We buy for a group of public hospitals, by open tender. Porters now walk drugs, infusions and specimens between pharmacy, laboratory and wards; we want a medical delivery robot to take over those rounds.

1. Quantity: 200 a year.
2. Load: 100 kg, shared equally by four separately locked lockers. Each takes a tote 400 mm long, 230 mm wide and 260 mm high. Staff open them by badge, or by key when power is lost.
3. Loaded lockers must be able to stay at a ward while the robot does other work. They stand along the corridor wall in bays 1.2 m long, closed at both ends, with their doors to the corridor. Staff also roll them by hand.
4. Size with doors shut: at most 650 mm wide, 1,100 mm long and 1,600 mm high. Empty mass: at most 180 kg.
5. Floors: vinyl, ramps of 1 in 20, sills of 5 mm. Speed at least 1 m/s; a laden stop on the level within 0.6 m.
6. Eight hours' work on one charge. It charges itself between rounds.
7. It works among patients and visitors: it watches all sides, never drives down a stair, and has a stop button within reach from any side. ISO 3691-4 applies. Staff must be able to push a dead robot away.
8. Parked lockers, full or empty, must not tip under a push at the top edge of 15% of their weight.
9. Surfaces are wiped daily with hospital disinfectant.
10. Wearing parts must be catalogue items, so that we can tender spares separately.
11. Price: at most €28,000 each, with tooling spread over the first 400.
12. We expect a maker of light vehicles or equipment with its own assembly hall, and the usual suppliers: foundries, machine shops, plastics and rubber processors, sheet and tube fabricators, printing bureaus, painters and electronics assemblers.

The designer's answer:

**What the limits mean at the wheels**

At the limits the robot weighs 180 + 100 = 280 kg. On a 1 in 20 ramp it needs 137 N for the slope, 55 N for rolling (0.02) and 140 N to gain 0.5 m/s²: 332 N in all. The load averages 687 N on each of four wheels.

**Leaving the lockers in a closed bay**

Lockers fixed to the chassis would tie the robot up at every ward, so they become a cart on its own castors, which the robot carries. The usual carrier drives in under such a cart from one end. Here the bay is closed at both ends, and a 724 mm chassis cannot leave lengthwise. Legs beside a 554 mm chassis, with castors swinging 46 mm, would also make the cart 554 + 4 x 46 = 738 mm wide.

So the legs stand at the cart's ends, and the chassis leaves sideways into the corridor. The front frame is open on the door side to let the sensor neck out. This costs length: about 950 mm over the swinging castors.

With castors straight under the legs, 201 mm from the middle, the cart would stand on points 181 mm out when the wheels trail inward, and tip at 181 / 1,257 = 14% of its weight. So the rail that joins the legs at each end runs on past them and bends down into two feet, 261 mm from the middle. The castors then swing 54 mm past the cabinet's sides, and the brake pedals of the rear ones 68 mm, where they can catch someone's foot. A falling cart is worse, but the pedals must be shielded before release. The rails lie below the scanners' plane, so the legs' shadows don't grow.

Two tiers of two lockers put the roof at 1,277 mm. A third tier of 366 mm would break the height limit.

**Moving sideways**

Two driven wheels with castors cannot do it. Four steered drives can, but need eight motors. I choose four bought mecanum wheels, 160 x 64, rated at 100 kg each, and accept their rougher run.

The ramp asks 332 / 4 x 0.08 = 6.6 N m per wheel. A 200 W servo motor on a 20:1 gearbox gives 0.64 x 20 x 0.9 = 11.5 N m and, at 3,000 rpm, 1.26 m/s. The motor is 116 mm long and the gearbox face lies 152 mm from the middle, so a motor in line with the axle would leave 36 mm for its gearbox before meeting its opposite. A right-angle gearbox turns it along the chassis.

The axle runs in two 6205 bearings in a turned aluminium carrier, so the gearbox bears no weight.

**Keeping four wheels on the floor**

Mecanum steering fails when a wheel lifts, and on a stiff chassis a 5 mm sill lifts one. Each drive therefore sits on a 20 mm aluminium swing arm. The wheel is 130 mm from the pivot and the spring 200 mm, so a 27.5 N/mm spring gives 27.5 x (200/130)² = 65 N/mm at the wheel. A sill then shifts 65 x 5 / 4 = 81 N. The full load sinks the chassis by 245 / 65 = 4 mm, and the lift can rise 4 mm above its normal height before its end switch trips, which makes that up.

**Lifting the cart and letting it go**

Carried, the cart's castors hang 20 mm over the floor. The deck's lower switch stops it 46 mm down: 20 to set the cart down, and 26 to draw the 12 mm locating cones down out of its beams and clear of them.

Cart, load and deck weigh about 1.6 kN. A scissor lift 10° from flat would need 1.6 / tan 10° = 9 kN of push. Four 16 x 5 ball screws need only 1,600 x 0.005 / (2π x 0.9) = 1.4 N m between them. One toothed belt ties them, so the deck cannot rack. The lift takes the same size of motor and the same gearbox as the wheels. That is far more than it needs, but the shared gearbox saves a spare type, and the drive's current limits the force to 2.5 kN, or 5 kN at peak. Four guide posts in ball bushes take side loads.

The cones are 30 mm across in 32 mm holes, with 10 mm tips, so they catch an error of 11 mm. Acetal guides lead the beams in, and two sprung bolts hold the cart down.

**Lockers that open every time**

Stainless liners, 0.8 mm thick, give compartments about 287 wide, 300 high and 470 deep behind openings of 264 x 299. They can be wiped out.

The hook latch bears about 25 N from seal and ejector. Its face is round about its pin, so drawing it takes 25 x 0.3 x 15 mm = 0.11 N m plus its spring. The solenoid gives 10 N x 30 mm = 0.3 N m. Latches sit in the frame, so no cable crosses a hinge. A key lock pulls all four by Bowden cable.

**Skins and frames at 200 a year**

Injection moulds for curved covers up to 760 mm long would overload the price, so these are ABS, thermoformed in hollow tools with 1.5° of draft and routed. One end-shell tool serves both ends. Only the neck, head and console halves are moulded, since they need bosses or closed shapes. The corner pads are lengths of self-adhesive rubber strip, 50 x 4.

Chassis plates are laser-cut S235, welded or screwed into a box round the battery. The cart is mostly bent 28 x 3 tube and square tube. Its front rail holds the door-side foot 359 mm from the nearest upright. If that castor bears the whole front end's load and trails 20 mm outward, 157 x 9.81 x 392 / 867 = 696 N, the rail takes 264 N m, or 198 MPa. With a 2 mm wall it would be 266 MPa, past the 235 at which S235 yields. Its weld and fatigue are still to be worked out.

**People, stairs and stops**

Two 270° laser scanners look out of a slot at opposite corners. A cart leg shadows the rear one, so two safety sonars cover that wedge.

Eight sensors look 25° down from 220 mm and see the floor 220 / tan 25° = 470 mm out; at the front, that is about 600 mm ahead of the axle. The motor brakes hold 4 x 0.8 x 20 / 0.08 = 800 N. From 1.26 m/s, 280 kg stops in 0.28 m, plus 0.13 m for a reaction of 0.1 s.

Stop buttons sit on both sides, the head, the roof and the rear skirt, all wired to a safety controller. The rear one, 184 mm up, is pressed with the foot; the jack plate's edge, 3 mm behind the skirt, takes the blow. It stands 19 mm proud beside the charging strips, so the dock must leave room for it. For a dead robot, a key and a held button lift the brakes.

**Power and moving cables**

The battery holds 48 V x 30 Ah = 1,440 Wh; at an average of 170 W that is 8.5 hours. Charging strips sit on the rear skirt. Looms run under the electronics plate, and free loops follow the deck and the swing arms. The cart takes power and data through a spring-pin connector on the deck.

**Building and servicing it**

The frame is welded and coated. The drives come up from below and are screwed on from above. The lift goes on as one unit on its plate, and its belt after it. Electronics, lights, neck and deck follow, then the battery from the rear, and the skirts last. With the rear skirt off, the battery slides out. The cart is built separately.

**Check against the brief**

- Load: not shown yet. The worst drive wheel is estimated at 850 N of 981, but a hard stop, with the weight some 0.6 m up, adds up to 800 x 0.6 / 0.45 / 2 = 533 N, so wheels rated for such peaks are needed. Where a sill rocks the full cart, one rear castor can bear up to the whole rear end's load: with all wheels trailing forward, 157 x 9.81 x 495 / 847 = 900 N. Castors of 75 kg, or 736 N, would fail there, so these are rated at 100 kg, or 981 N. That is under a tenth more, on an estimated weight, so stronger ones are needed. A full cart is to be rolled over sills to prove castors and front rail. By hand, a square sill asks about 157 x 9.81 / 2 x 15 / 20 = 578 N from rest, too much for one person: the castors need larger wheels.
- Totes: met, 230 x 260 x 400 mm in 264 x 299 x 470. Badge: met on the robot. Parked, the cart's 36 Wh feed panel and reader, 13 W, for 2.8 hours, so it needs a larger battery or a panel that sleeps. Key: met, but in a bay the lock in the cabinet's rear end is reached through a gap of about 200 mm.
- Bay: met, about 950 mm in 1,200.
- Size: met, at 2 x (261 + 60) = 642 of 650 mm over the swinging brake pedals of the rear castors, about 950 of 1,100 long and 1,450 of 1,600 high.
- Mass: aimed at 140 kg, estimated nearer 158 from the pieces, of 180 allowed; to be weighed.
- Speed and ramp: met, 1.26 m/s for 1 asked and 6.6 of 11.5 N m. Sills: the wheels stay on the floor on calculation, 81 N being shifted of some 248 on the bare robot; climbing is to be tested.
- Stop: 0.41 m of 0.6 calculated, if the 45° rollers grip the vinyl with 800 x 1.41 / 2,747 = 0.41 on average, and more at the rear wheels, which a stop unloads; to be tested.
- Eight hours: not shown; 8.5 calculated, with an estimated draw and new cells. Draw and ageing must be worked out; to be tested, as is self-charging.
- All-round watch, stairs and ISO 3691-4: provided for; to be tested and assessed. Stop buttons: met. With the cart away, someone at the rear would have to stoop to the side buttons, 160 mm up, and the cart leaves no room for a button at hand height behind the neck, so the rear skirt has one that is pressed with the foot. Pushing a dead robot: to be tested.
- Tipping: met on calculation for the full cart, open for the empty one. With the castor wheels trailing inward, the cart stands on points 241 mm from its middle, and 241 / 1,257 = 19% with a centred load, for 15% asked. The empty cart, about 57 kg, is heavier on the door side. With castors straight under the legs and 3 kg less tube, it would start to tip toward its doors at an estimated 61 to 75 N. The wider feet and the heavier tube make that at least 61 + (54 x 60 + 3 x 241) x 9.81 / 1,257 = 92 N, against 84 N asked. This is under a tenth more than asked, on estimated weights, so an empty cart must be pushed to prove it. At the console's top, 1,430 mm up, 92 x 1,257 / 1,430 = 81 N could tip it, so it needs weight low on its wall side.
- Disinfectant on ABS and acrylic: to be tested; if they craze, the plastic must change.
- Catalogue wearing parts: met for wheels, bearings, belt, motors, castors, latches and corner pads; missed for door seals, charging strips and cart guides, which are made to drawing. Catalogue sealing strip, charging contacts and slide rails must replace them, and their seats be fitted to suit. The strip must be as soft as the present foam, or the latches may stick.
- Price: not costed; it must be before release. Formed skins, the shared end tool and the common gearbox serve it.

The model below still has the door seals, charging strips and cart guides that are made to drawing. I won't release it until all of them are replaced.

design.py (build123d, millimetres) builds the pieces and their assembly, and ends with product, the parts list, where each made piece names the folder of its shop programs. Its other words: bodies: what moves as one, the first standing still; joins: how the copies of a body hold; joints: a tree, each at 0 in the pose drawn; stops: copies that meet at the end of a range; couples: gears, screws, belts and cables; followers: pushed along until they touch; rolls: how it runs on the floor; springs: their two ends; cables: drawn only; order: each copy with the way it comes from, and how far; show: about six seconds of the product at work; along: threaded on before the wire is fixed; carries: the load of its use; yearly: how many are made in a year; spec: the ratings, loads, sizes and flows of such a product; drives: what moves each axis; tools: tool points with their payload. Part 1 of 5:

FILE: design.py
"""Hospital delivery robot: a mecanum chassis with a sensor neck and a lifting deck, under a four-door locker cart.

The robot looks toward -y and its doors face +x. The deck is up, so the cart's castors hang clear of the floor.
"""

import functools
import math
from collections import defaultdict

from build123d import *


# ---- Chassis skin. An inset is measured inward from the chassis' widest outline.
CHASSIS_W, CHASSIS_L, CHASSIS_R = 554, 724, 100
AXLE_Y = -72  # middle of the chassis
CORNER_X, CORNER_Y = CHASSIS_W / 2 - CHASSIS_R, CHASSIS_L / 2 - CHASSIS_R
DRAFT = 1.5
LEAN = math.tan(math.radians(DRAFT))
MOULD_LEAN = 0.01  # draft of the injection mouldings, 0.6 degrees
SHELL = 3  # wall of the large formed covers
ROOT_R = SHELL / 2  # inside corners of the neck and the console back
TRIM = 2.5  # wall of the band, ledge and deck skirt
SKIN = 2  # wall of the doors, sill and light bands
SKIRT_LOW, CREASE_Z, SKIRT_TOP, SKIRT_TUCK = 40, 110, 204, 10.5
SKIRT_SPLIT = AXLE_Y + CORNER_Y - 4  # seam of the rear skirt
SKIRT_SEAM, SKIRT_DROP = 30, 6  # the far seam lies so many degrees round the corner; a skirt drops clear of the lamps, then comes off
SKIRT_SEAM_X = -CORNER_X - CHASSIS_R * math.sin(math.radians(SKIRT_SEAM))
SKIRT_SCREW_Y, SKIRT_SCREW_X, SKIRT_SCREW_Z = (-322, 166), 164, (128, 186)
RIM_GAP, BOND_LINE = 0.4, 0.15  # over a sawn rim, and of the adhesive
BAND_TOP, BAND_INSET, BAND_FLANGE = 232, 1, 34
LEDGE_TOP, LEDGE_R, LEDGE_FLANGE, LEDGE_SEAM_X, LEDGE_SEAM_Y, SEAM_DEPTH = 254, 6, 50, 146, 114, 14
LEDGE_SCREWS = [(s * 253, AXLE_Y + y) for s in (1, -1) for y in (-120, 120)] + [(0, AXLE_Y + s * 342) for s in (1, -1)]
GLOW_ROWS, GLOW_FLANGE = [(LEDGE_TOP, 7), (LEDGE_TOP + 6, 8), (274, 60), (295.5, 61)], 66
COVER_LOW, COVER_TOP, COVER_INSET, COVER_R = 300, 350, 1, 32
COVER_SCREW_X, COVER_SCREW_Y = 259, (-112, 88)
COVER_WINDOW, COVER_WINDOW_AT = (18, 42), (160, -368)
PAD_LOW, PAD_TOP, PAD_T = SKIRT_LOW, 90, 4
LAMP_Z, LAMP_ANGLE, LAMP_L, LAMP_H, LAMP_RIM = 217, 35, 114, 28, 4
DOCK_WINDOW, DOCK_WINDOW_Z = (84, 32), 164
SIDE_SONAR, STOP_AT, RESET_AT = (-294, 152), (30, 160), (62, 182)  # y, z on the side skirt
REAR_STOP_AT = (90, 184)  # x, z on the rear skirt; pressed with the foot
SONAR_D, STOP_HOLE, STOP_L, RESET_D = 16, 16.2, 20, 12
CONTACT_Z, CONTACT_PITCH, CONTACT_L, CONTACT_H, CONTACT_SCREW_X = 152, 34, 110, 18, 40  # charging strips
CONTACT_POST, DOCK_EYE, REAR_SONARS = (10, 7), (-90, CONTACT_Z), [(s * 128, 140) for s in (1, -1)]
SCANNER_AT = [(s * (CORNER_X + 41), AXLE_Y - s * (CORNER_Y + 41)) for s in (1, -1)]
SCANNER_D, SCANNER_ROOM, SCANNER_FOOT, SCANNER_PCD = 62, 66, 6, 28

# ---- Neck and head
NECK_FRONT, NECK_BACK, NECK_LOW, NECK_TOP, NECK_W, NECK_R = -429.5, -367, 326, 658, 124, 14
NECK_TAPER, NECK_FLARE, NECK_FLARE_Z = 0.012, 32, 354
NECK_WINDOWS = [(94, 58, 618), (88, 20, 564)]  # width, height, z
NECK_SONAR_X, NECK_SONAR_Z = 18, 521
HEAD_W, HEAD_H, HEAD_FRONT, HEAD_BACK, HEAD_R = 296, 94, -439, -362, 14
HEAD_WALL, HEAD_RIB_X, EYE_SPACER = 3.5, (45, 70, 95), 55
HEAD_STOP_Y, HEAD_STOP_SEAT, HEAD_RELEASE_AT = -392, (22, 1.5), (-82.5, -405)  # stop button in the far end, and the brake release's button beneath
HEAD_Z = NECK_TOP + HEAD_H / 2
VISOR_W, VISOR_H, VISOR_T, VISOR_SINK = 288.4, 86.4, 3, 2
EYE_X, EYE_D, EYE_BOARD_D, EYE_BOARD_Y, EYE_SCREW_X = 103, 70, 66, -427, 17
GRILLE, GRILLE_Y, SPEAKER_Y = (200, 36), -397, -400
PANE_T = 2
POST_W, POST_FRONT, POST_BACK, POST_T, POST_PLATE, POST_HOLE = 90, -399, -372, 2, 6, 14
POST_Y = (POST_FRONT + POST_BACK) / 2
POST_SCREWS = [(x, POST_Y + y) for x in (-58, 58) for y in (-20, 20)]
GATE_X, GATE_Y, GATE_D, GATE_WELL = 10, POST_Y - 25, 5, (10, 0.7)  # neck and head are gated where they meet, each facing a well in the other
HEAD_SCREW_X, CAMERA_SCREW_X, LOOM_HOLE, LOOM_Y, EYE_PLUG = 30, 22.5, 16, -346, -20
CAMERA_TILT, CAMERA_BEND_Z, CAMERA_SHEET, CAMERA_LEAD_Z = 45, 630, 2, 598  # the floor camera sees from 0.1 to 2.1 m ahead of the cart
FLOOR_CAMERA, CAMERA_LEAD_X = (60, 18, 12), 50  # its lead loops round into its end
LOOM_SLOT = (60, 20)

# ---- Base frame
BASE_Z, BASE_T, BASE_INSET = 122, 4, 7.5
BASE_TOP = BASE_Z + BASE_T
FRAME_T = 3
WALL_X, WALL_L, WALL_FLANGE = 126, 666, 25
WALL_SCREW_X, WALL_SCREW_Y = 111, (-315, -210, -95, 95, 210, 315)
BULKHEAD_Y, BULKHEAD_H = (AXLE_Y - WALL_L / 2, -245), 67
GUSSET, GUSSET_T, GUSSET_HOLE = (74, 68), 4, (12, 44)
FRAME_PORT, FRAME_PORT_Z, SHAFT_Y = 40, 160, -262  # the looms go down to the motors at SHAFT_Y
JACK_PLATE_Z, JACK_PLATE_T, JACK_PLATE_INSET = 200, 4, 6
JACK_PLATE_TOP = JACK_PLATE_Z + JACK_PLATE_T
TOP_PLATE_Z, TOP_PLATE_T, TOP_PLATE_INSET = 296, 5, 5
TOP_PLATE_TOP = TOP_PLATE_Z + TOP_PLATE_T
DAM = 6  # rubber strip round the top plate's opening
COLUMN_D, COLUMNS = 16, [(a * 140, AXLE_Y + b * 272) for a in (1, -1) for b in (-1, 1)]
BATTERY, BATTERY_BACK, BATTERY_WELL, BATTERY_EAR = (240, 500, 66), AXLE_Y + WALL_L / 2, (210, 40, 58), 3
BATTERY_SCREWS = [(s * (WALL_X + GUSSET_HOLE[0]), BATTERY_BACK + BATTERY_EAR, BASE_TOP + GUSSET_HOLE[1]) for s in (1, -1)]
SWITCH_PANEL_W, SWITCH_PANEL_T, SWITCH_Y, SWITCH_Z, SWITCH_DEEP, SWITCH_WINDOW = 140, 2, 258, 82, 45, (136, 40)
SWITCHES = {"Breaker": -44, "Small breaker": -10, "Release key": 20, "Charge breaker": 52}
# Two cliff sensors look out of each side of the band, and see the floor 470 beyond it: 375 or more ahead of the wheels, whichever way it runs.
CLIFF_X, CLIFF_Y, CLIFF_Z, CLIFF_TILT, CLIFF_WINDOW = 138, 240, 220, 25, 12
CLIFF_SHEET, CLIFF_W, CLIFF_FOOT, CLIFF_SCREW, CLIFF_OUT = 2, 28, (37, 57), (50, 8), 17  # their brackets; foot and screws by their insets
SENSOR_L = 35  # of the M12 sensors

# ---- Drives and suspension. Along the axle, sizes count from the gearbox's face.
WHEELBASE = 450
WHEEL_D, WHEEL_W, WHEEL_FROM, WEB_FROM, WEB_T, WHEEL_PCD = 160, 64, 37, 69, 6, 46
ROLLERS, ROLLER_D, ROLLER_END_D, ROLLER_L, ROLLER_PIN, ROLLER_SLANT = 10, 28, 20.6, 65, 6, 45
AXLE_Z = WHEEL_D / 2
GEARBOX_X, GEAR_RATIO = 152, 20
GEAR_SIDE, GEAR_DEEP, GEAR_INLET, GEAR_PILOT, GEAR_PCD, GEAR_SHAFT, GEAR_SHAFT_L = 60, 64, 42, 40, 52, 14, 35
MOTOR_PCD, MOTOR_PILOT, MOTOR_L, MOTOR_PLUG_W, MOTOR_PLUG_H = 70, 50, 116, 24, 13
KEY_W, KEY_L, KEY_AT, KEYWAY_TO = 5, 16, 24, 9.3
ARM_T, ARM_H, ARM_DISC, ARM_REACH, ARM_RANGE = 20, 28, 96, 130, (-2, 5)  # from its height under an empty cart, a wheel drops 4.5 mm and rises 11
ARM_RECESS, ARM_FLOOR = 64, 8
NOSE_AT, NOSE_TOP, TAIL_AT, TAIL_TOP, SPRING_AT = -180, 20, 106, 3, 70
ARM_X, PIVOT_Y = GEARBOX_X + ARM_T / 2, WHEELBASE / 2 - ARM_REACH  # from the middle of the chassis
PIVOT_D, PIVOT_L, BUSH_D, BLOCK, BLOCK_GAP, BLOCK_SCREW = 16, 60, 18, (60, 56, 20), 1.2, 20
CARRIER_FROM, CARRIER_FLANGE, CARRIER_TO, CARRIER_PCD = 16, 8, 62, 80
HUB_BEARING, HUB_BEARING_AT, SEAL_D, SEAL_W = (25, 52, 15), (16, 39), 35, 7
AXLE_FROM, AXLE_FLANGE, AXLE_FLANGE_D, AXLE_PILOT = 12, 6, 60, 4
SEAT_D, SEAT_T, SEAT_SPIGOT = 36, 4, (23, 8)
# 27.5 N/mm, or 65 at the wheel. The springs carry all the weight: the rated load sinks the robot by 4 mm, and leaves a wheel 5 to 9 mm to its buffer.
SPRING_D, SPRING_WIRE, SPRING_COILS, SPRING_L, SPRING_FREE = 34, 5, 9.5, 88, 96
SPRING_Z = AXLE_Z + ARM_H / 2 + SEAT_T

# ---- Lift and deck
LIFT_RANGE = (-48, 6)  # above 0, the deck makes up what the load sinks the springs
DECK_INSET, DECK_Z, DECK_T = 2, 386, 6  # the rim lies within its skirt, and sinks into the cover with it
DECK_TOP = DECK_Z + DECK_T
APRON_W, APRON_FRONT, APRON_BACK, APRON_R, APRON_H, APRON_FLANGE, APRON_PLAY = 494, -335, 222, 66, 36, 20, 3
APRON_SCREWS = [(s * 234, y) for s in (1, -1) for y in (-120, 20)]
JACK_X, JACK_Y, GUIDE_Y = 185, (-245, 155), (-124, 60)
JACKS = [(JACK_X, JACK_Y[0]), (JACK_X, JACK_Y[1]), (-JACK_X, JACK_Y[1]), (-JACK_X, JACK_Y[0])]
GUIDES = [(s * JACK_X, y) for s in (1, -1) for y in GUIDE_Y]
JACK_LEAD, JACK_D, JACK_JOURNAL, JACK_TOP = 5, 16, 12, 336
HOUSING_D, HOUSING_H, HOUSING_SPIGOT, HOUSING_PCD = 60, 22, (34, 3), 48
THRUST, JACK_BEARING = (12, 26, 9), (12, 28, 8)
SEAT_GRIP = 0.012  # N7 seats and m5 journals of the ball bearings
NUT_D, NUT_FLANGE_D, NUT_FLANGE, NUT_PCD, SLEEVE_Z = 28, 48, 10, 38, 297
SLEEVE_D = 46  # stands back from the flange, beyond the reach of the limit switches
GUIDE_D, GUIDE_L, COLLAR, COLLAR_GROOVE = 16, 210, (28, 12), (12, 6.2)
PULLEY_Z, PULLEY_TEETH, BELT_PITCH, BELT_W, BELT_Z = 207, 24, 5, 15, 225
PITCH_R = PULLEY_TEETH * BELT_PITCH / math.tau
BELT_LAND, BELT_BACK = 0.572, 1.168  # HTD 5M, from the pitch line
LIFT_MOTOR_AT, IDLER_AT, IDLER_D, IDLER_SLIDE = (-64, -365), (-6, -318), 26, 10
PIN_D, PIN_TIP, PIN_H, PIN_NOSE, PIN_X, PIN_HOLE, PIN_THREAD = 30, 10, 12, 9, 120, 32, 7.5  # the cones catch the cart within 11, and pass 14 under its beams
BEAM, BEAM_Y = (50, 50), (-237, 155)  # of the cart
PINS = [(PIN_X, BEAM_Y[0]), (-PIN_X, BEAM_Y[1])]
SEAT_SWITCHES = [(70, BEAM_Y[0]), (0, BEAM_Y[1])]
LIMIT_AT, LIMIT_EARLY, LIMIT_SLIDE = (JACK_X, JACK_Y[1] - 39), 2, 8  # the switches see the edges of a nut's flange so far before the stops
LIMIT_W = 26  # their bracket stands clear of the belt's teeth
LIMIT_Z = (SLEEVE_Z - NUT_FLANGE + LIFT_RANGE[0] + LIMIT_EARLY, SLEEVE_Z + LIFT_RANGE[1] - LIMIT_EARLY)
DECK_FLOAT, DECK_SINK = 1, (11, 3)  # play of the deck's screws, which are tightened with the lift down, and their counterbores
CART_PLAY, CART_OVERRUN = 8, 6  # between the guides, and at their noses
CART_GUIDE, CART_GUIDE_FLARE, CART_GUIDE_Z, CART_GUIDE_END = (44, 8), (60, 28), 35, 200
CART_GUIDE_HOLES = [(x, 26) for x in (-140, 45, 180)]
HOLD_CASE, HOLD_D, HOLD_HOLE, HOLD_THROW, HOLD_GAP, HOLD_SCREW_X = (30, 60, 24), 10, 13, 18, 11, 21  # deck bolts
GLANDS, GLAND_THREAD, GLAND_H, GLAND_LEAD = [(-80, 58), (-50, 58)], (12, 1.5, 8), 19, 4  # they seal the bolts' leads into the deck
LINK_Y, LINK_SCREW_X = BEAM_Y[1] + BEAM[0] / 2 + 12, 28  # deck connector

# ---- Electronics plate
PLATE_W, PLATE_FRONT, PLATE_BACK, PLATE_T, MOUNT_H = 300, -232, 150, 4, 15
PLATE_Z = JACK_PLATE_TOP + MOUNT_H
PLATE_TOP = PLATE_Z + PLATE_T
MOUNTS = [(s * 92, y) for s in (1, -1) for y in (-222, 141)]
SERVO, COMPUTER, RADIO, CONVERTER, SONAR_UNIT = (32, 110, 72), (130, 110, 55), (70, 60, 24), (50, 64, 32), (25, 110, 55)
UNITS = {"Wheel drive": (SERVO, [(-125, -148), (-85, -148)]), "Servo drive": (SERVO, [(-45, -148)]), "Computer": (COMPUTER, [(75, -148)]), "Wireless unit": (RADIO, [(114, -12)]),
         "Converter 24 V": (CONVERTER, [(-122, 96)]), "Converter 12 V": (CONVERTER, [(-64, 96)]), "Sonar unit": (SONAR_UNIT, [(-9.5, -148)])}
EAR, SOCKET_H = 10, 8
RAIL_AT, RAIL_L, RAIL_SCREW_X = (-35, -12), 228, 80
RAIL_MODULES = [("Release unit", 36, 68), ("Contactor", 36, 68), ("Contactor", 36, 68), ("Precharge relay", 18, 68), ("Safety controller", 45, 84), ("Ethernet switch", 25, 80), ("Signal module", 18, 68)]  # width, height
RAIL_X = [RAIL_AT[0] - RAIL_L / 2 + 4 + sum(m[1] + 1 for m in RAIL_MODULES[:k]) + RAIL_MODULES[k][1] / 2 for k in range(len(RAIL_MODULES))]
FAN_AT, FAN_SIDE, FAN_H, FAN_SCREW = (4, 92), 60, 15, 25
POWER_BOARD, POWER_BOARD_AT, POWER_BOARD_HOLES = (100, 72), (94, 92), (90, 62)
POWER_PLUG_ROWS = {(-17, 14): ("fan", "wireless", "left lamp", "right lamp", "left band", "right band"), (29, 17): ("supply", "deck", "computer", "left eye", "right eye"),
                   (-29, 14): ("dock", "left sonar", "right sonar", "left neck", "right neck")}  # by y and pitch
POWER_PLUGS = {name: (pitch * k - 33, y) for (y, pitch), row in POWER_PLUG_ROWS.items() for k, name in enumerate(row)}
PLATE_SLOT, FRONT_SLOT, REAR_SLOT = (164, 18), -69, 43
BOARD_T = 1.6

# ---- Cabinet skin
CABINET_W, CABINET_L, CABINET_LOW, CABINET_TOP = 506, 680, 421, 1277
CABINET_R, CABINET_LOW_R, CABINET_EDGE = 70, 26, 22
ROOF_Y, CAP_TOP, SEAM = 275, 519, 0.8
OPENING_Y, OPENING_LOW, OPENING_TOP, OPENING_R, OPENING_LOW_R = 324, 435, 1258, 50, 33
CAP_HOLE = (-199, 511, 6)
DOOR_W, DOOR_H, DOOR_T, DOOR_X, DOOR_LOW, DOOR_GAP, DOOR_R, DOOR_CORNER, DOOR_EDGE = 319.5, 363, 19, 244, 525, 3, 54, 8, 6
TIER = DOOR_H + DOOR_GAP
DOOR_OPEN, DOOR_RANGE = 48, 110
HINGE_IN, HINGE_PITCH = 10, 203  # the pin lies this far inside the door's edge and back
HINGE_X, HINGE_Y = DOOR_X + HINGE_IN, DOOR_W + DOOR_GAP / 2 - HINGE_IN
HINGE_STRAP, HINGE_SCREW_U, HINGE_SCREW_Z = 24, (30, 44), 12
PUSH_D, PUSH_U, PUSH_V = 42, 261, (107, -133)  # lower and upper door
SILL_LOW, SILL_TOP, SILL_R, SILL_BOSS_Y, SILL_BOSS_Z = 438, 522, 30, 200, 490
CONSOLE_L, CONSOLE_H, CONSOLE_R, CONSOLE_TILT, CONSOLE_AT = 378, 216, 28, 45, (174, 1379)
BEZEL_T, CONSOLE_BACK_T, CONSOLE_EDGE = 18, 22, 13
GLASS, GLASS_U, DISPLAY = (254, 176), -30, (224, 148)
READER_U, READER = 138, (44, 70)
FOOT, FOOT_V, FOOT_EDGE = (260, 90), -48, 3.5
NUT_STRIP, NUT_STRIP_AT, NUT_STRIP_HOLES = (84, 20, 4), [(146, -60), (146, 60)], [(-34, 0), (34, 0)]
CONSOLE_SCREWS = [(x + u, y + v) for u, v in NUT_STRIP_HOLES for x, y in NUT_STRIP_AT]
BEZEL_SCREWS = [(u, v) for u in (-171, 171) for v in (-86, 86)]
CONSOLE_PORT = (116, 0)

# ---- Cart
TUBE_D, TUBE_WALL, TUBE_Z, TUBE_R, RAIL_R = 28, 3, 456, 100, 45
LEG_X, FOOT_X, STAY_X, LEG_FRONT, LEG_BACK, LEG_END, LOW_RAIL_Z = 201, 261, -98, -475, 372, 101, 240  # the feet stand wider than the legs, so that the cart doesn't tip
TUBE_END = BEAM_Y[0] - BEAM[0] / 2
STAY_END = BEAM_Y[1] + BEAM[0] / 2
COPE_BACK, RUNG_D, RUNG_ANGLE, RUNG_COPE = 5, 25, 48, 14.4
PLUG_COLLAR, PLUG_L = 3, 20
CART_CASTOR_D, CART_CASTOR_H, CART_CASTOR_TRAIL = 50, 78, 20
CART_CLEAR = LEG_END - PLUG_COLLAR - CART_CASTOR_H
CART_FREE = -LIFT_RANGE[0] - CART_CLEAR  # from the lowered deck up to the parked cart

# ---- Cabinet frame and lockers
BAR, BAR_WALL = 20, 2
FRAME_X, FRAME_Y, FRAME_TOP, JOIST_X = LEG_X + TUBE_D / 2 + BAR, 310, 1250, 140
FRAME_LOW = DECK_TOP + BEAM[1] + BAR
LINER_Z, LINER_H, LINER_T, LINER_PLAY, LINER_SCREW_Y = 540, 302, 0.8, 1.5, 200
LEVELS = (LINER_Z - BAR / 2, LINER_Z + TIER - BAR / 2, FRAME_TOP - BAR / 2)
FACE_T, FACE_SCREW_Z, LOCKER_OPENING, MULLION = 2, (490, 868, 1222), (264, 299), 48
GASKET_W, GASKET_T = 11, 9.5  # skinned polyether foam of 3/8 inch, 2 to 3 kPa at 25%
EJECTOR_Y, EJECTOR_L, EJECTOR_STROKE = 170, 36, 14  # it opens the free edge by 31
CART_BATTERY, CART_BATTERY_X, KEY_LOCK, KEY_LOCK_Z, TOP_STOP_AT = (40, 130, 40), 120, (16, 40), 480, (100, 240)
LATCH_V, LATCH_FROM, LATCH_L, LATCH_DEEP, LATCH_SCREW_Y = 160.5, 37, 56, 48, (48, 83)
# Swing hook latch. The door's 25 N run through the hook's pin: with a friction of 0.3 and its spring, 0.16 N m draws it; the solenoid's 10 N on its lever give 0.3.
HOOK_DEEP, HOOK_R, HOOK_T, HOOK_PIN, HOOK_LEVER, HOOK_SWING = 34, 15, 6, 4, 30, 16
STRIKER_Y, STRIKER_SCREW_Y = 30, (45, 59)
RIB, RIB_U = (20, 300, 15), (72, 228)
BOSS_W, BOSS_SCREW_Y, ROOF_BOSS_Y, TONGUE = 20, 268, 100, 6
ROOF_END_BOSS_Y = TOP_STOP_AT[1]  # these bosses carry the ends of the roof, and take the blow on its stop button
LOCK_BOARD, LOCK_BOARD_HOLES, LOCK_BOARD_Z = (130, 48), (120, 38), 490
LOCK_PLUGS = {name: (17 * k - 42.5, -16) for k, name in enumerate(("lower rear", "upper rear", "battery", "console", "upper front", "lower front"))} | {"bus": (-16, 12)}

EDGE_BREAK = 0.3  # chamfer on the cut edges of pieces too large to tumble, left to their programs
END_THREAD, BLOCK_THREAD, SLEEVE_THREAD, SILL_PILOT = 16, 18, 14, (2.8, 14)  # blind holes
CLINCH = {4: (5.4, 7.9), 5: (6.4, 8.7)}  # hole and body of the clinch nuts
RIVET_NUT = (6, 7, 8)  # M4: hole, countersunk head, length as set
CLEAR = {3: 3.4, 4: 4.5, 5: 5.5, 6: 6.6, 8: 9, 10: 11}  # clearance holes
WASHER_T, SONAR_L, LEDGE_SPACER = 1.2, 16, LEDGE_TOP - SKIRT_TOP - 2 * TRIM
LOW, HIGH = (Align.CENTER, Align.CENTER, Align.MIN), (Align.CENTER, Align.CENTER, Align.MAX)
UP, DOWN, RIGHT, LEFT, FORE, AFT = (0, 0, 1), (0, 0, -1), (1, 0, 0), (-1, 0, 0), (0, -1, 0), (0, 1, 0)


def facing(point, way=UP, x=None):
    """A place whose z points along way."""
    return Plane(point, x_dir=x, z_dir=way).location


def ring_of(pcd, count, start=0):
    return [(pcd / 2 * math.cos(a), pcd / 2 * math.sin(a)) for a in (math.radians(start + k * 360 / count) for k in range(count))]


def grid_of(size):
    return [(a * size[0] / 2, b * size[1] / 2) for a in (-1, 1) for b in (-1, 1)]


def block(x0, x1, y0, y1, z0, z1, mode=Mode.ADD):
    """A box between two corners, in the open builder."""
    with Locations((min(x0, x1), min(y0, y1), min(z0, z1))):
        Box(abs(x1 - x0), abs(y1 - y0), abs(z1 - z0), align=(Align.MIN,) * 3, mode=mode)


def bore(places, d, depth=None, mode=Mode.SUBTRACT):
    """Round holes in the open builder: from each place down its -z, or right through."""
    with Locations(*places):
        Cylinder(d / 2, depth or 2000, align=HIGH if depth else (Align.CENTER,) * 3, mode=mode)


def drafted(places, d, depth, mode=Mode.SUBTRACT):
    """Moulded holes or bosses in the open builder: d across at each place, and narrowing down its -z."""
    with Locations(*places):
        Cone(d / 2 - depth * MOULD_LEAN, d / 2, depth, align=HIGH, mode=mode)


def outline(points, radii=0):
    """A closed outline as a sketch; radii: one for all corners, or one for each."""
    with BuildSketch() as sketch:
        with BuildLine():
            Polyline(*points, close=True)
        make_face()
        for point, r in zip(points, radii if isinstance(radii, (list, tuple)) else [radii] * len(points)):
            if r:
                fillet(sketch.vertices().sort_by_distance((*point, 0))[0], r)
    face = sketch.sketch.face()
    return face if face.normal_at().Z > 0 else -face


def turned(profile):
    """A body of revolution about z from its (radius, z) outline."""
    with BuildPart() as body:
        with BuildSketch(Plane.XZ):
            add(outline(profile))
        revolve(axis=Axis.Z)
    return body.part


def folded(line, t, r, y0, y1):
    """Sheet of thickness t whose middle follows line (x, z), bent with inside radius r, from y0 to y1."""
    with BuildPart() as sheet:
        with BuildSketch(Plane.XZ.offset(-y1)):
            with BuildLine():
                FilletPolyline(*line, radius=r + t / 2)
                offset(amount=t / 2, side=Side.BOTH, closed=True)
            make_face()
            for end, near in ((line[0], line[1]), (line[-1], line[-2])):  # square ends
                with Locations(Location((*end, 0), math.degrees(math.atan2(end[1] - near[1], end[0] - near[0])))):
                    Rectangle(t, 2 * t, align=(Align.MIN, Align.CENTER), mode=Mode.SUBTRACT)
        extrude(amount=y1 - y0)
    return sheet.part


# ======== Chassis skin


def plan(inset, z=0):
    """The chassis' outline, set in by inset."""
    with BuildSketch(Plane.XY.offset(z)) as sketch:
        with Locations((0, AXLE_Y)):
            RectangleRounded(CHASSIS_W - 2 * inset, CHASSIS_L - 2 * inset, CHASSIS_R - inset)
    return sketch.sketch


def deck_plan(inset, z=0):
    """The deck skirt's outline, set in by inset."""
    with BuildSketch(Plane.XY.offset(z)) as sketch:
        with Locations((0, (APRON_FRONT + APRON_BACK) / 2)):
            RectangleRounded(APRON_W - 2 * inset, APRON_BACK - APRON_FRONT - 2 * inset, APRON_R - inset)
    return sketch.sketch


def tub(rows, radii=(), shape=plan):
    """A solid through outlines (z, inset); radii: (row, radius) for each rounded edge."""
    with BuildPart() as body:
        loft([shape(inset, z) for z, inset in rows], ruled=True)
        for row, r in radii:
            fillet([e for e in body.edges() if abs(e.bounding_box().min.Z - rows[row][0]) + e.bounding_box().size.Z < 0.01], r)
    return body.part


def skirt_inset(z):
    crease = (SKIRT_TOP - CREASE_Z) * LEAN
    return (SKIRT_TOP - z) * LEAN if z >= CREASE_Z else crease + (SKIRT_TUCK - crease) * (CREASE_Z - z) / (CREASE_Z - SKIRT_LOW)


def on_edge(way, along, inset, z=0):
    """An upright place so far inside the chassis' outline on that side, with its x pointing out; along is its x or y."""
    reach = (CHASSIS_W if way[0] else CHASSIS_L) / 2 - inset
    return facing((way[0] * reach, along, z) if way[0] else (along, AXLE_Y + way[1] * reach, z), UP, way)


def on_skirt(way, along, z, inside=0):
    """A place on the upper skirt's face on that side; along is its x or y."""
    point = on_edge(way, along, skirt_inset(z), z).position
    return facing(point, (way[0], way[1], -LEAN), (-way[1], way[0], 0)) * Pos(0, 0, -inside)


SKIRT_SEATS = [(way, y) for y in SKIRT_SCREW_Y for way in (RIGHT, LEFT)] + [(AFT, s * SKIRT_SCREW_X) for s in (1, -1)]


def side_holes(way):
    return [(on_skirt(way, y, z), CLEAR[4]) for y in SKIRT_SCREW_Y for z in SKIRT_SCREW_Z] + [(on_skirt(way, *SIDE_SONAR), SONAR_D), (on_skirt(way, *STOP_AT), STOP_HOLE)]


FRONT_SKIRT_HOLES = side_holes(RIGHT) + [(on_skirt(RIGHT, *RESET_AT), RESET_D), (on_skirt(FORE, 0, DOCK_WINDOW_Z), RESET_D)]
CONTACT_SCREWS, CONTACT_POSTS = grid_of((2 * CONTACT_SCREW_X, CONTACT_PITCH)), [(0, s * CONTACT_PITCH / 2) for s in (1, -1)]
REAR_SKIRT_HOLES = ([(on_skirt(way, x, z), CLEAR[4]) for way, x in SKIRT_SEATS[4:] for z in SKIRT_SCREW_Z]
                    + [(on_skirt(AFT, 0, CONTACT_Z) * Pos(*at), d) for points, d in ((CONTACT_SCREWS, CLEAR[5]), (CONTACT_POSTS, CONTACT_POST[0] + 1)) for at in points]
                    + [(on_skirt(AFT, *DOCK_EYE), RESET_D), (on_skirt(AFT, *REAR_STOP_AT), STOP_HOLE)] + [(on_skirt(AFT, *at), SONAR_D) for at in REAR_SONARS])


@functools.cache
def skirt_body(wall=0, past=0):
    return tub([(z, skirt_inset(z) + wall) for z in (SKIRT_LOW - past, CREASE_Z, SKIRT_TOP + past)])


def skirt(x0, x1, y0, y1, holes):
    with BuildPart() as part:
        add(skirt_body())
        add(skirt_body(SHELL, 1), mode=Mode.SUBTRACT)
        block(x0, x1, y0, y1, 0, SKIRT_TOP + 5, Mode.INTERSECT)
        for place, d in holes:
            bore([place * Pos(0, 0, 2)], d, 3 * SHELL)
    return part.part


def make_front_skirt():
    """The front and the door side."""
    return skirt(SKIRT_SEAM_X, CHASSIS_W, -CHASSIS_L, SKIRT_SPLIT, FRONT_SKIRT_HOLES)


def make_side_skirt():
    return skirt(-CHASSIS_W, SKIRT_SEAM_X - SEAM, -CHASSIS_L, SKIRT_SPLIT, side_holes(LEFT))


def switch_window():
    with BuildSketch(Plane(on_skirt(AFT, 0, SWITCH_Z))) as sketch:
        RectangleRounded(*SWITCH_WINDOW, 10)
    return sketch.sketch


def make_rear_skirt():
    with BuildPart() as part:
        add(skirt(-CHASSIS_W, CHASSIS_W, SKIRT_SPLIT + SEAM, CHASSIS_L, REAR_SKIRT_HOLES))
        extrude(switch_window(), 3 * SHELL, both=True, mode=Mode.SUBTRACT)
    return part.part


def band_body(wall=0, past=0):
    return tub([(z, BAND_INSET + (BAND_TOP - z) * LEAN + wall) for z in (SKIRT_TOP + wall, BAND_TOP + past)], [(0, 4 - wall)])


def lamp_place(side):
    """On the axis of a front corner, z out through the lamp."""
    a = math.radians(LAMP_ANGLE)
    return facing((side * CORNER_X, AXLE_Y - CORNER_Y, LAMP_Z), (side * math.sin(a), -math.cos(a), 0), (math.cos(a), side * math.sin(a), 0))


LAMP_LEADS = [lamp_place(side) * Pos(-side * 30, 0, CHASSIS_R) for side in (1, -1)]
CLIFF_SEATS = [(way, middle + s * half) for ways, middle, half in (((FORE, AFT), 0, CLIFF_X), ((RIGHT, LEFT), AXLE_Y, CLIFF_Y)) for way in ways for s in (1, -1)]
CLIFF_WINDOWS = [on_edge(way, at, BAND_INSET + (BAND_TOP - CLIFF_Z) * LEAN, CLIFF_Z) * Rot(0, 90 + DRAFT, 0) for way, at in CLIFF_SEATS]


def make_band():
    with BuildPart() as part:
        add(band_body())
        add(band_body(TRIM, 1), mode=Mode.SUBTRACT)
        extrude(plan(BAND_FLANGE, SKIRT_TOP - 1), 10, mode=Mode.SUBTRACT)
        bore([(*p, SKIRT_TOP + TRIM + 0.5) for p in SCANNER_AT], SCANNER_ROOM - 2, 2 * TRIM)
        bore(LEDGE_SCREWS, CLEAR[4])
        bore(LAMP_LEADS, 6, 16)
        bore([place * Pos(0, 0, 1) for place in CLIFF_WINDOWS], CLIFF_WINDOW, 2 * TRIM)
        split(bisect_by=Plane.XY.offset(BAND_TOP - RIM_GAP), keep=Keep.BOTTOM)
    return part.part


def ledge_body(wall=0, past=0):
    return tub([(z, (z - BAND_TOP) * LEAN + wall) for z in (BAND_TOP - past, LEDGE_TOP - wall)], [(1, LEDGE_R - wall)])


def make_ledge():
    with BuildPart() as part:
        add(ledge_body())
        add(ledge_body(TRIM, 1), mode=Mode.SUBTRACT)
        extrude(plan(LEDGE_FLANGE, BAND_TOP), 40, mode=Mode.SUBTRACT)
        bore(SCANNER_AT, SCANNER_ROOM)
        bore(LEDGE_SCREWS, CLEAR[4])
        block(LEDGE_SEAM_X - 1.5, LEDGE_SEAM_X + 1.5, -CHASSIS_L, AXLE_Y, LEDGE_TOP - SEAM_DEPTH, LEDGE_TOP, Mode.SUBTRACT)  # the seams are routed slits
        block(0, CHASSIS_W, LEDGE_SEAM_Y - 1.5, LEDGE_SEAM_Y + 1.5, LEDGE_TOP - SEAM_DEPTH, LEDGE_TOP, Mode.SUBTRACT)
    return part.part


def glow_body(wall=0, past=0):
    (z0, a), (z1, b), (z2, c), (z3, d) = GLOW_ROWS
    return tub([(z0 - past, a + wall - past / 6), (z1 - 0.8 * wall, b + 0.9 * wall), (z2 - 0.8 * wall, c + wall), (z3 - wall, d + wall)], [(1, 4 - wall), (2, 3 + wall), (3, 3 - wall)])


def make_light_band():
    """One of two opal lengths from scanner to scanner: the floor of the laser slot, and its back wall up to the top plate."""
    with BuildPart() as part:
        add(glow_body())
        add(glow_body(SKIN, 1), mode=Mode.SUBTRACT)
        extrude(plan(GLOW_FLANGE, LEDGE_TOP), 50, mode=Mode.SUBTRACT)
        bore(SCANNER_AT, SCANNER_ROOM + 6)
        split(bisect_by=Plane.XY.offset(LEDGE_TOP + BOND_LINE))
        add(part.solids().sort_by(Axis.X)[-1], mode=Mode.REPLACE)
    return part.part


@functools.cache
def cover_body(wall=0, past=0):
    return tub([(z, COVER_INSET + (z - COVER_LOW) * LEAN + wall) for z in (COVER_LOW - past, COVER_TOP - wall)], [(1, COVER_R - wall)])


COVER_SCREWS = [(s * COVER_SCREW_X, y) for s in (1, -1) for y in COVER_SCREW_Y]
POST_OPENING = (POST_W + 8, POST_BACK - POST_FRONT + 4, 5)


def make_cover():
    with BuildPart() as part:
        add(cover_body())
        add(cover_body(SHELL, 1), mode=Mode.SUBTRACT)
        extrude(deck_plan(-APRON_PLAY, COVER_LOW), 60, mode=Mode.SUBTRACT)
        with BuildSketch(Plane.XY.offset(COVER_LOW)):
            with Locations((0, POST_Y)):
                RectangleRounded(*POST_OPENING)
        extrude(amount=60, mode=Mode.SUBTRACT)
        bore(COVER_SCREWS, 8)
    return part.part


def make_cover_boss():
    """Bonded under the cover's rim."""
    with BuildPart() as part:
        block(-8, 8, -BOSS_W / 2, BOSS_W / 2, TOP_PLATE_TOP, COVER_TOP)
        add(cover_body(SHELL, 2).moved(Pos(-COVER_SCREW_X, 0)), mode=Mode.INTERSECT)
        bore([(0, 0)], CLEAR[4])
        bore([(0, 0, COVER_TOP)], 8, COVER_TOP - TOP_PLATE_TOP - TONGUE)
    return part.part


def pane(size, t=PANE_T):
    with BuildPart() as part:
        with BuildSketch():
            SlotOverall(max(size), min(size), rotation=0 if size[0] > size[1] else 90)
        extrude(amount=t)
    return part.part


def make_dock_window():
    return pane(DOCK_WINDOW)


def make_cover_window():
    with BuildPart() as part:
        with BuildSketch():
            RectangleRounded(*COVER_WINDOW, 6)
        extrude(amount=PANE_T)
    return part.part


def make_cliff_window():
    """Black acrylic that passes infrared."""
    with BuildPart() as part:
        Cylinder(CLIFF_WINDOW / 2 - 0.05, PANE_T, align=HIGH)
    return part.part


def make_corner_pad():
    """A length of rubber strip round a lower corner of the skirt; the origin is on the corner's axis, and x halves the corner."""
    low, top = (CHASSIS_R - skirt_inset(z) for z in (PAD_LOW, PAD_TOP))
    with BuildPart() as part:
        with BuildSketch(Plane.XZ):
            add(outline([(low, PAD_LOW), (low + PAD_T, PAD_LOW), (top + PAD_T, PAD_TOP), (top, PAD_TOP)]))
        revolve(axis=Axis.Z)
        with BuildSketch(Plane.YZ):
            add(outline([(-65, PAD_LOW - 5), (65, PAD_LOW - 5), (65, PAD_TOP + 5), (-65, PAD_TOP + 5)]))
        extrude(amount=2 * CHASSIS_R, mode=Mode.INTERSECT)
    return part.part


def lamp_shell(profile, length, height):
    """A stretch of the corner with round ends, about the corner's axis y; z points out."""
    with BuildPart() as part:
        with BuildSketch():
            add(outline(profile))
        revolve(axis=Axis.Y)
        with BuildSketch():
            SlotOverall(length, height)
        extrude(amount=2 * CHASSIS_R, mode=Mode.INTERSECT)
    return part.part


LAMP_SEAT = CHASSIS_R + 1.2


def make_lamp_bezel():
    """Black frame and back of an amber lamp, bonded to the band."""
    band = [(CHASSIS_R - BAND_INSET - (BAND_TOP - z) * LEAN, z - LAMP_Z) for z in (BAND_TOP - 0.5, SKIRT_TOP + 4)]
    back = [(CHASSIS_R + 0.2, 30), (CHASSIS_R + 0.2, band[0][1]), *band, (CHASSIS_R + 0.2, band[1][1]), (CHASSIS_R + 0.2, -30)]
    with BuildPart() as part:
        add(lamp_shell([*back, (CHASSIS_R + 3.5, -30), (CHASSIS_R + 3.5, 30)], LAMP_L + LAMP_RIM, LAMP_H + 2 * LAMP_RIM))
        add(lamp_shell([(LAMP_SEAT, -30), (LAMP_SEAT + 9, -30), (LAMP_SEAT + 9, 30), (LAMP_SEAT, 30)], LAMP_L - 2, LAMP_H + 0.6), mode=Mode.SUBTRACT)
        bore([(-30, 0), (30, 0)], 6)
    return part.part


def make_lamp_lens():
    with BuildPart() as part:
        add(lamp_shell([(LAMP_SEAT, -30), (LAMP_SEAT + 3.5, -30), (LAMP_SEAT + 3.5, 30), (LAMP_SEAT, 30)], LAMP_L - 3, LAMP_H))
        add(lamp_shell([(90, -30), (LAMP_SEAT + 2, -30), (LAMP_SEAT + 2, 30), (90, 30)], LAMP_L - 14, 11), mode=Mode.SUBTRACT)  # room for the LED strip
    return part.part


def make_lamp_strip():
    return lamp_shell([(LAMP_SEAT, -30), (LAMP_SEAT + 1.6, -30), (LAMP_SEAT + 1.6, 30), (LAMP_SEAT, 30)], LAMP_L - 22, 10)


def make_band_strip():
    """Blue LED strip under a light band."""
    with BuildPart() as part:
        extrude(plan(32, LEDGE_TOP), 2)
        extrude(plan(42, LEDGE_TOP), 2, mode=Mode.SUBTRACT)
        bore(SCANNER_AT, SCANNER_ROOM + 30)
        add(part.solids().sort_by(Axis.X)[-1], mode=Mode.REPLACE)
    return part.part


def make_contact_block():
    with BuildPart() as part:
        with BuildSketch():
            RectangleRounded(CONTACT_L + 16, CONTACT_PITCH + CONTACT_H + 14, 12)
        extrude(amount=5)
        chamfer(part.edges().group_by(Axis.Z)[-1], 2)
        with BuildSketch(Plane.XY.offset(3)):
            with GridLocations(0, CONTACT_PITCH, 1, 2):
                SlotOverall(CONTACT_L + 0.8, CONTACT_H + 0.8)
        extrude(amount=3, mode=Mode.SUBTRACT)
        bore(CONTACT_SCREWS, CLEAR[5])
        bore(CONTACT_POSTS, CONTACT_POST[0] + 1)
    return part.part


def make_charging_strip():
    with BuildPart() as part:
        add(pane((CONTACT_L, CONTACT_H), 5))
        with Locations(*[(s * CONTACT_SCREW_X, 0, 5) for s in (1, 0, -1)]):  # the middle screw clamps the lead, through metal only
            CounterSinkHole(CLEAR[5] / 2, 1.12 * 5, counter_sink_angle=90)
    return part.part


def make_deck():
    with BuildPart() as part:
        extrude(deck_plan(DECK_INSET), DECK_T)
        with Locations(*[(*p, DECK_T) for p in SLEEVE_SCREWS]):
            CounterBoreHole((5 + DECK_FLOAT) / 2, DECK_SINK[0] / 2, DECK_SINK[1])
        bore(GUIDES, 6 + DECK_FLOAT)
        bore(PINS, CLEAR[6])
        bore(APRON_SCREWS + LINK_SCREWS + HOLD_SCREWS, 4)
        bore(CART_GUIDE_SCREWS, 5)
        bore(SEAT_SWITCHES, 12)  # M12 x 1
        bore(GLANDS, GLAND_THREAD[0])  # M12 x 1.5, EN 60423
        bore([(0, LINK_Y)], LOOM_HOLE)  # under the deck plug's gasket
    return part.part


SLEEVE_SCREWS = [(x + a, y + b) for x, y in JACKS for a, b in ring_of(NUT_PCD, 2, 45)]
LINK_SCREWS = [(s * LINK_SCREW_X, LINK_Y) for s in (1, -1)]
BEAM_FACES = [(y + s * BEAM[0] / 2, s) for y, s in zip(BEAM_Y, (1, -1))]  # the inner face of each beam, and the way it looks
CART_GUIDE_SCREWS = [(x, face + s * (CART_PLAY + y)) for face, s in BEAM_FACES for x, y in CART_GUIDE_HOLES]
HOLD_SCREWS = [(a * HOLD_SCREW_X, face + s * (HOLD_GAP + HOLD_CASE[1] / 2)) for face, s in BEAM_FACES for a in (1, -1)]


def make_cart_guide():
    """Leads a beam in from the far side."""
    (width, t), (run, flare), nose = CART_GUIDE, CART_GUIDE_FLARE, BAR + CART_OVERRUN - FRAME_X
    with BuildPart() as part:
        with BuildSketch():
            add(outline([(nose, flare), (nose + run, 0), (CART_GUIDE_END, 0), (CART_GUIDE_END, width), (nose, width)], [3, 40, 6, 6, 3]))
        extrude(amount=t / 2, both=True)
        bore(CART_GUIDE_HOLES, CLEAR[5])
    return part.part

def make_deck_bolt_case():
    """The bolt leaves it at y = 0, toward -y."""
    w, length, h = HOLD_CASE
    with BuildPart() as part:
        block(-w / 2, w / 2, 0, length, 0, h)
        block(-HOLD_SCREW_X - 6, HOLD_SCREW_X + 6, 0, length, 0, 3)
        bore([facing((0, 0, h / 2), FORE)], HOLD_D + 0.1, length - 8)
        bore([(s * HOLD_SCREW_X, length / 2) for s in (1, -1)], CLEAR[4])
    return part.part


def make_deck_bolt():
    with BuildPart() as part:
        bore([facing((0, -HOLD_THROW, HOLD_CASE[2] / 2), FORE)], HOLD_D, HOLD_CASE[1] - 8, Mode.ADD)
        chamfer(part.edges().sort_by(Axis.Y)[0], 1.5)
    return part.part


def make_cable_gland():
    """As tightened on its lead."""
    d, pitch, length = GLAND_THREAD
    with BuildPart() as part:
        Cylinder(7, GLAND_H, align=LOW)
        fillet(part.edges().sort_by(Axis.Z)[-1], 3)
        with BuildSketch(Plane.XY, Plane.XY.offset(9)):
            RegularPolygon(7.5, 6, major_radius=False)
        extrude(amount=5)
        Cylinder(d / 2, length, align=HIGH)
        bore([(0, 0)], GLAND_LEAD)
    return part.part


def apron_body(wall=0, past=0):
    return tub([(z, (z + APRON_H) * LEAN + wall) for z in (-APRON_H - past, -wall)], [(1, 5 - wall)], deck_plan)


def make_deck_skirt():
    """Keeps fingers from the jacks, and sinks into the cover."""
    with BuildPart() as part:
        add(apron_body())
        add(apron_body(TRIM, 1), mode=Mode.SUBTRACT)
        extrude(deck_plan(APRON_FLANGE, -10), 20, mode=Mode.SUBTRACT)
        bore(APRON_SCREWS, CLEAR[4])
    return part.part


# ======== Neck and head


def neck_front(z):
    return NECK_FRONT - (NECK_TOP - z) * MOULD_LEAN


def neck_section(z, wall):
    flare = NECK_FLARE / (1 + math.exp((z - NECK_FLARE_Z) / 10))
    half = NECK_W / 2 + (NECK_TOP - z) * NECK_TAPER + flare - wall
    front, back = neck_front(z) - flare / 25 + wall, NECK_BACK + (NECK_TOP - z) * MOULD_LEAN + flare / 2 - wall
    with BuildSketch(Plane.XY.offset(z)) as sketch:
        with Locations((0, (front + back) / 2)):
            RectangleRounded(2 * half, back - front, NECK_R + 0.7 * flare - wall)
    return sketch.sketch


@functools.cache
def neck_body(wall=0):
    low, top = NECK_LOW - wall, NECK_TOP - wall
    with BuildPart() as body:
        loft([neck_section(low + (top - low) * k / 36, wall) for k in range(37)])
        if wall:
            fillet(body.faces().sort_by(Axis.Z)[-1].edges(), ROOT_R)
    return body.part


def make_neck():
    """Stands on the cover with a flared foot; the head's screws clamp it to the post."""
    with BuildPart() as part:
        add(neck_body())
        add(neck_body(SHELL), mode=Mode.SUBTRACT)
        add(cover_body(), mode=Mode.SUBTRACT)
        for w, h, z in NECK_WINDOWS:
            for less, depth in ((-0.6, 1.5), (5, 2 * SHELL)):
                with BuildSketch(Plane.XZ.offset(1 - neck_front(z))):
                    with Locations((0, z)):
                        SlotOverall(w - less, h - less)
                extrude(amount=-1 - depth, mode=Mode.SUBTRACT)
        bore([facing((s * NECK_SONAR_X, NECK_FRONT - 3, NECK_SONAR_Z), FORE) for s in (1, -1)], SONAR_D, 10)
        bore([(s * HEAD_SCREW_X, POST_Y, NECK_TOP) for s in (1, -1)], CLEAR[5], 6)
        bore([(0, POST_Y, NECK_TOP)], LOOM_HOLE, 6)
        drafted([(-GATE_X, GATE_Y, NECK_TOP)], *GATE_WELL)  # clears the vestige of the head's gate
    return part.part


def make_camera_window():
    return pane(NECK_WINDOWS[0][:2])


def make_slim_window():
    return pane(NECK_WINDOWS[1][:2])


def head_wall(y):
    return HEAD_WALL + (y - HEAD_FRONT) * MOULD_LEAN


HEAD_STOP = facing((HEAD_STOP_SEAT[1] - HEAD_W / 2, HEAD_STOP_Y, 0), (-1, MOULD_LEAN, 0), (MOULD_LEAN, 1, 0))


def stop_flat(depth):
    """Cuts the flat for the head's stop button or, so deep under it, for its nut."""
    with Locations(HEAD_STOP * Pos(-HEAD_STOP_SEAT[0] / 2, 0, -depth)):
        Box(HEAD_H, HEAD_H, HEAD_WALL, align=(Align.MIN, Align.CENTER, Align.MIN), mode=Mode.SUBTRACT)


def head_body():
    with BuildPart() as body:
        with BuildSketch(Plane.XZ.offset(-HEAD_BACK)):
            SlotOverall(HEAD_W, HEAD_H)
        extrude(amount=HEAD_BACK - HEAD_FRONT)
        fillet(body.edges().group_by(Axis.Y)[-1], HEAD_R)
        fillet(body.edges().group_by(Axis.Y)[0], 2.5)
        stop_flat(0)
    return body.part


def head_room():
    """The hollow of the head, which opens toward the visor."""
    with BuildPart() as body:
        for y in (HEAD_FRONT - 1, HEAD_BACK - HEAD_WALL):
            with BuildSketch(Plane.XZ.offset(-y)):
                SlotOverall(HEAD_W - 2 * head_wall(y), HEAD_H - 2 * head_wall(y))
        loft(ruled=True)
        fillet(body.edges().group_by(Axis.Y)[-1], HEAD_R - HEAD_WALL)
        stop_flat(head_wall(HEAD_STOP_Y))
    return body.part


EYE_SCREWS = [(s * EYE_X + a * EYE_SCREW_X, EYE_BOARD_Y, 0) for s in (1, -1) for a in (1, -1)]
HEAD_PORT, HEAD_RELEASE = facing((HEAD_W / 2, HEAD_BACK - 20, -8), RIGHT), facing((*HEAD_RELEASE_AT, -HEAD_H / 2), DOWN, AFT)


def head_moulding():
    """The origin is at the height of the eyes."""
    top, root, seat = HEAD_H / 2, HEAD_BACK - HEAD_WALL + 1, HEAD_FRONT + VISOR_SINK
    with BuildPart() as part:
        add(head_body())
        add(head_room(), mode=Mode.SUBTRACT)
        for x, z in [p for rib in HEAD_RIB_X for p in grid_of((2 * rib, HEAD_H - 2 * HEAD_WALL - 4))]:  # the visor lies on the ends of the ribs
            for y in (seat, root):
                with BuildSketch(Plane.XZ.offset(-y)):
                    with Locations((x, z)):
                        Rectangle(1.5 + 2 * (y - seat) * MOULD_LEAN, 5 + 2 * (y - seat) * MOULD_LEAN)
            loft()
        drafted([facing((x, root, z), AFT) for x, y, z in EYE_SCREWS], 8, root - EYE_BOARD_Y - EYE_SPACER, Mode.ADD)  # bosses of the eye boards
        bore([facing((x, y + EYE_SPACER, z), FORE) for x, y, z in EYE_SCREWS], 4, 6.4)  # M3 inserts
        with BuildSketch(Plane.XY.offset(top - 1)):
            with Locations((0, GRILLE_Y)):
                RectangleRounded(GRILLE[0] + 0.6, GRILLE[1] + 0.6, 8)
        extrude(amount=2, mode=Mode.SUBTRACT)
        drafted([(0, SPEAKER_Y, top)], 28, 6)
        drafted([(s * HEAD_SCREW_X, POST_Y, top) for s in (1, -1)], 11, 6)  # the driver's way, under the grille
        drafted([facing((s * HEAD_SCREW_X, POST_Y, -top), DOWN) for s in (1, -1)], CLEAR[5], 6)
        drafted([facing((0, POST_Y, -top), DOWN)], LOOM_HOLE, 6)
        drafted([facing((GATE_X, GATE_Y, -top), DOWN)], *GATE_WELL)  # clears the vestige of the neck's gate
        drafted([HEAD_RELEASE], RESET_D + 0.3, 6)
    return part.part


def make_head():
    with BuildPart() as part:
        add(head_moulding())
        bore([HEAD_PORT], 4, 7)
        bore([HEAD_STOP], STOP_HOLE, 6)
    return part.part


def make_visor():
    with BuildPart() as part:
        add(pane((VISOR_W, VISOR_H), VISOR_T))
        bore([(s * EYE_X, 0) for s in (1, -1)], EYE_D + 0.3)
    return part.part


EYE_RINGS, EYE_GROOVE, EYE_FLANGE = [(7, 11), (17, 22), (27, 29)], 1.5, 1.5


def make_eye_lens():
    """Opal disc with ring grooves, bonded behind the visor by its flange."""
    face = VISOR_T + 0.5
    grooves = [p for a, b in EYE_RINGS[::-1] for p in ((b, face), (b, face - EYE_GROOVE), (a, face - EYE_GROOVE), (a, face))]
    return turned([(0, -EYE_FLANGE), (EYE_D / 2 + 1.3, -EYE_FLANGE), (EYE_D / 2 + 1.3, 0), (EYE_D / 2, 0), (EYE_D / 2, face), *grooves, (0, face)])


def make_grille():
    with BuildPart() as part:
        with BuildSketch():
            RectangleRounded(*GRILLE, 8)
            with Locations((0, SPEAKER_Y - GRILLE_Y)), GridLocations(5, 0, 5, 1):
                SlotOverall(18, 2.5, rotation=90, mode=Mode.SUBTRACT)
        extrude(amount=1.5)
    return part.part


# ======== Cabinet skin


@functools.cache
def hood(wall=0):
    """The cabinet's front end, on past the roof seam. Its sides and bottom have draft toward the front."""
    front, back, low, top = wall - CABINET_L / 2, -ROOF_Y + 20, CABINET_LOW + wall, CABINET_TOP - wall
    half = lambda y: CABINET_W / 2 - wall + (y + ROOF_Y) * LEAN
    with BuildPart() as body:
        with BuildSketch(Plane.YZ):
            add(outline([(front, low + (-ROOF_Y - front) * LEAN / 2), (back + 40, low - (back + 40 + ROOF_Y) * LEAN), (back + 40, top), (front, top)], [CABINET_LOW_R - wall, 0, 0, CABINET_R - wall]))
        extrude(amount=CABINET_W, both=True)
        with BuildSketch():
            add(outline([(-half(front - 1), front - 1), (half(front - 1), front - 1), (half(back), back), (-half(back), back)]))
        extrude(amount=2 * CABINET_TOP, mode=Mode.INTERSECT)
        sides = body.faces().sort_by(Axis.X)
        fillet([e for f in (sides[0], sides[-1]) for e in f.edges() if e.center().Y < back - 0.1], CABINET_EDGE - wall)
    return body.part


def side_outline(inset=0):
    """The opening in each side of the cabinet, as (y, z)."""
    y, low, top = OPENING_Y - inset, OPENING_LOW + inset, OPENING_TOP - inset
    return outline([(-y, low), (y, low), (y, top), (-y, top)], [OPENING_LOW_R - inset] * 2 + [OPENING_R - inset] * 2)


def cabinet_end(z0, z1, notches=()):
    with BuildPart() as part:
        add(hood())
        add(hood(SHELL), mode=Mode.SUBTRACT)
        block(-CABINET_W, CABINET_W, -CABINET_L, -ROOF_Y - SEAM, z0, z1, Mode.INTERSECT)
        with BuildSketch(Plane.YZ):
            add(side_outline())
        extrude(amount=CABINET_W, both=True, mode=Mode.SUBTRACT)
        for x in notches:
            with BuildSketch(Plane.XZ):
                with Locations((x, TUBE_Z - 40)):
                    SlotCenterToCenter(80, TUBE_D + 6, rotation=90)
            extrude(amount=CABINET_L, mode=Mode.SUBTRACT)
    return part.part


def make_end_shell():
    return cabinet_end(CAP_TOP + SEAM, CABINET_TOP + 1)


def make_front_cap():
    with BuildPart() as part:
        add(cabinet_end(0, CAP_TOP, (-LEG_X, STAY_X)))
        bore([facing((CAP_HOLE[0], 0, CAP_HOLE[1]), FORE)], CAP_HOLE[2])
    return part.part


def make_rear_cap():
    with BuildPart() as part:
        add(cabinet_end(0, CAP_TOP, (-LEG_X, LEG_X)))
        bore([facing((0, 0, KEY_LOCK_Z), FORE)], STOP_HOLE)
    return part.part


def roof_body(wall=0, length=2 * ROOF_Y, low=OPENING_TOP - 10):
    half, top = CABINET_W / 2 - wall, CABINET_TOP - wall
    flare = (top - CABINET_EDGE + wall - low) * LEAN
    with BuildPart() as body:
        with BuildSketch(Plane.XZ):
            add(outline([(-half - flare, low), (half + flare, low), (half - 0.5, top), (0.5 - half, top)], [0, 0, CABINET_EDGE - wall, CABINET_EDGE - wall]))
        extrude(amount=length / 2, both=True)
    return body.part


def make_roof():
    with BuildPart() as part:
        add(roof_body())
        add(roof_body(SHELL), mode=Mode.SUBTRACT)
        split(bisect_by=Plane.XY.offset(OPENING_TOP))
        bore([(*p, CABINET_TOP) for p in CONSOLE_SCREWS], CLEAR[5], 10)
        bore([(*CONSOLE_PORT, CABINET_TOP)], LOOM_HOLE, 10)
        bore([(*TOP_STOP_AT, CABINET_TOP)], STOP_HOLE, 10)  # stop button behind the console
    return part.part


PANEL_SCREWS = [(s * (FRAME_Y - BAR / 2), z) for s in (1, -1) for z in FACE_SCREW_Z]


def make_far_panel():
    with BuildPart() as part:
        with BuildSketch():
            add(side_outline(2))
        extrude(amount=SHELL)
        bore(PANEL_SCREWS, CLEAR[4])
    return part.part


def dish(corners, radii, z0, z1, wall=0, past=0):
    """A shallow formed panel: its rim lies on z0, its face on z1."""
    def section(z):
        inset = wall + (z - z0) * LEAN
        (x0, y0), (x1, y1) = corners
        return Pos(0, 0, z) * outline([(x0 + inset, y0 + inset), (x1 - inset, y0 + inset), (x1 - inset, y1 - inset), (x0 + inset, y1 - inset)], [r - inset for r in radii])

    with BuildPart() as body:
        loft([section(z0 - past), section(z1 - wall)], ruled=True)
        fillet(body.edges().group_by(Axis.Z)[-1], DOOR_EDGE - wall)
    return body.part


def door_body(corner=0, wall=0, past=0):
    """About the hinge pin: x runs to the free edge, z out of the cabinet. corner: the side, along y, of the large radius."""
    radii = [DOOR_R if corner < 0 else DOOR_CORNER, DOOR_CORNER, DOOR_CORNER, DOOR_R if corner > 0 else DOOR_CORNER]
    return dish(((-HINGE_IN, -DOOR_H / 2), (DOOR_W - HINGE_IN, DOOR_H / 2)), radii, -HINGE_IN, DOOR_T - HINGE_IN, wall, past)


def door_skin(corner):
    with BuildPart() as part:
        add(door_body(corner))
        add(door_body(corner, SKIN, 1), mode=Mode.SUBTRACT)
        for s in (1, -1):  # the hinge straps pass here
            block(-20, 0, s * (HINGE_PITCH - HINGE_STRAP - 2) / 2, s * (HINGE_PITCH + HINGE_STRAP + 2) / 2, -20, DOOR_T - HINGE_IN - SKIN - 0.5, Mode.SUBTRACT)
    return part.part


def make_lower_door_skin():
    return door_skin(0)


def make_front_door_skin():
    return door_skin(1)


def make_rear_door_skin():
    return door_skin(-1)


def make_push_plate():
    with BuildPart() as part:
        Cylinder(PUSH_D / 2, 1.5, align=LOW)
    return part.part
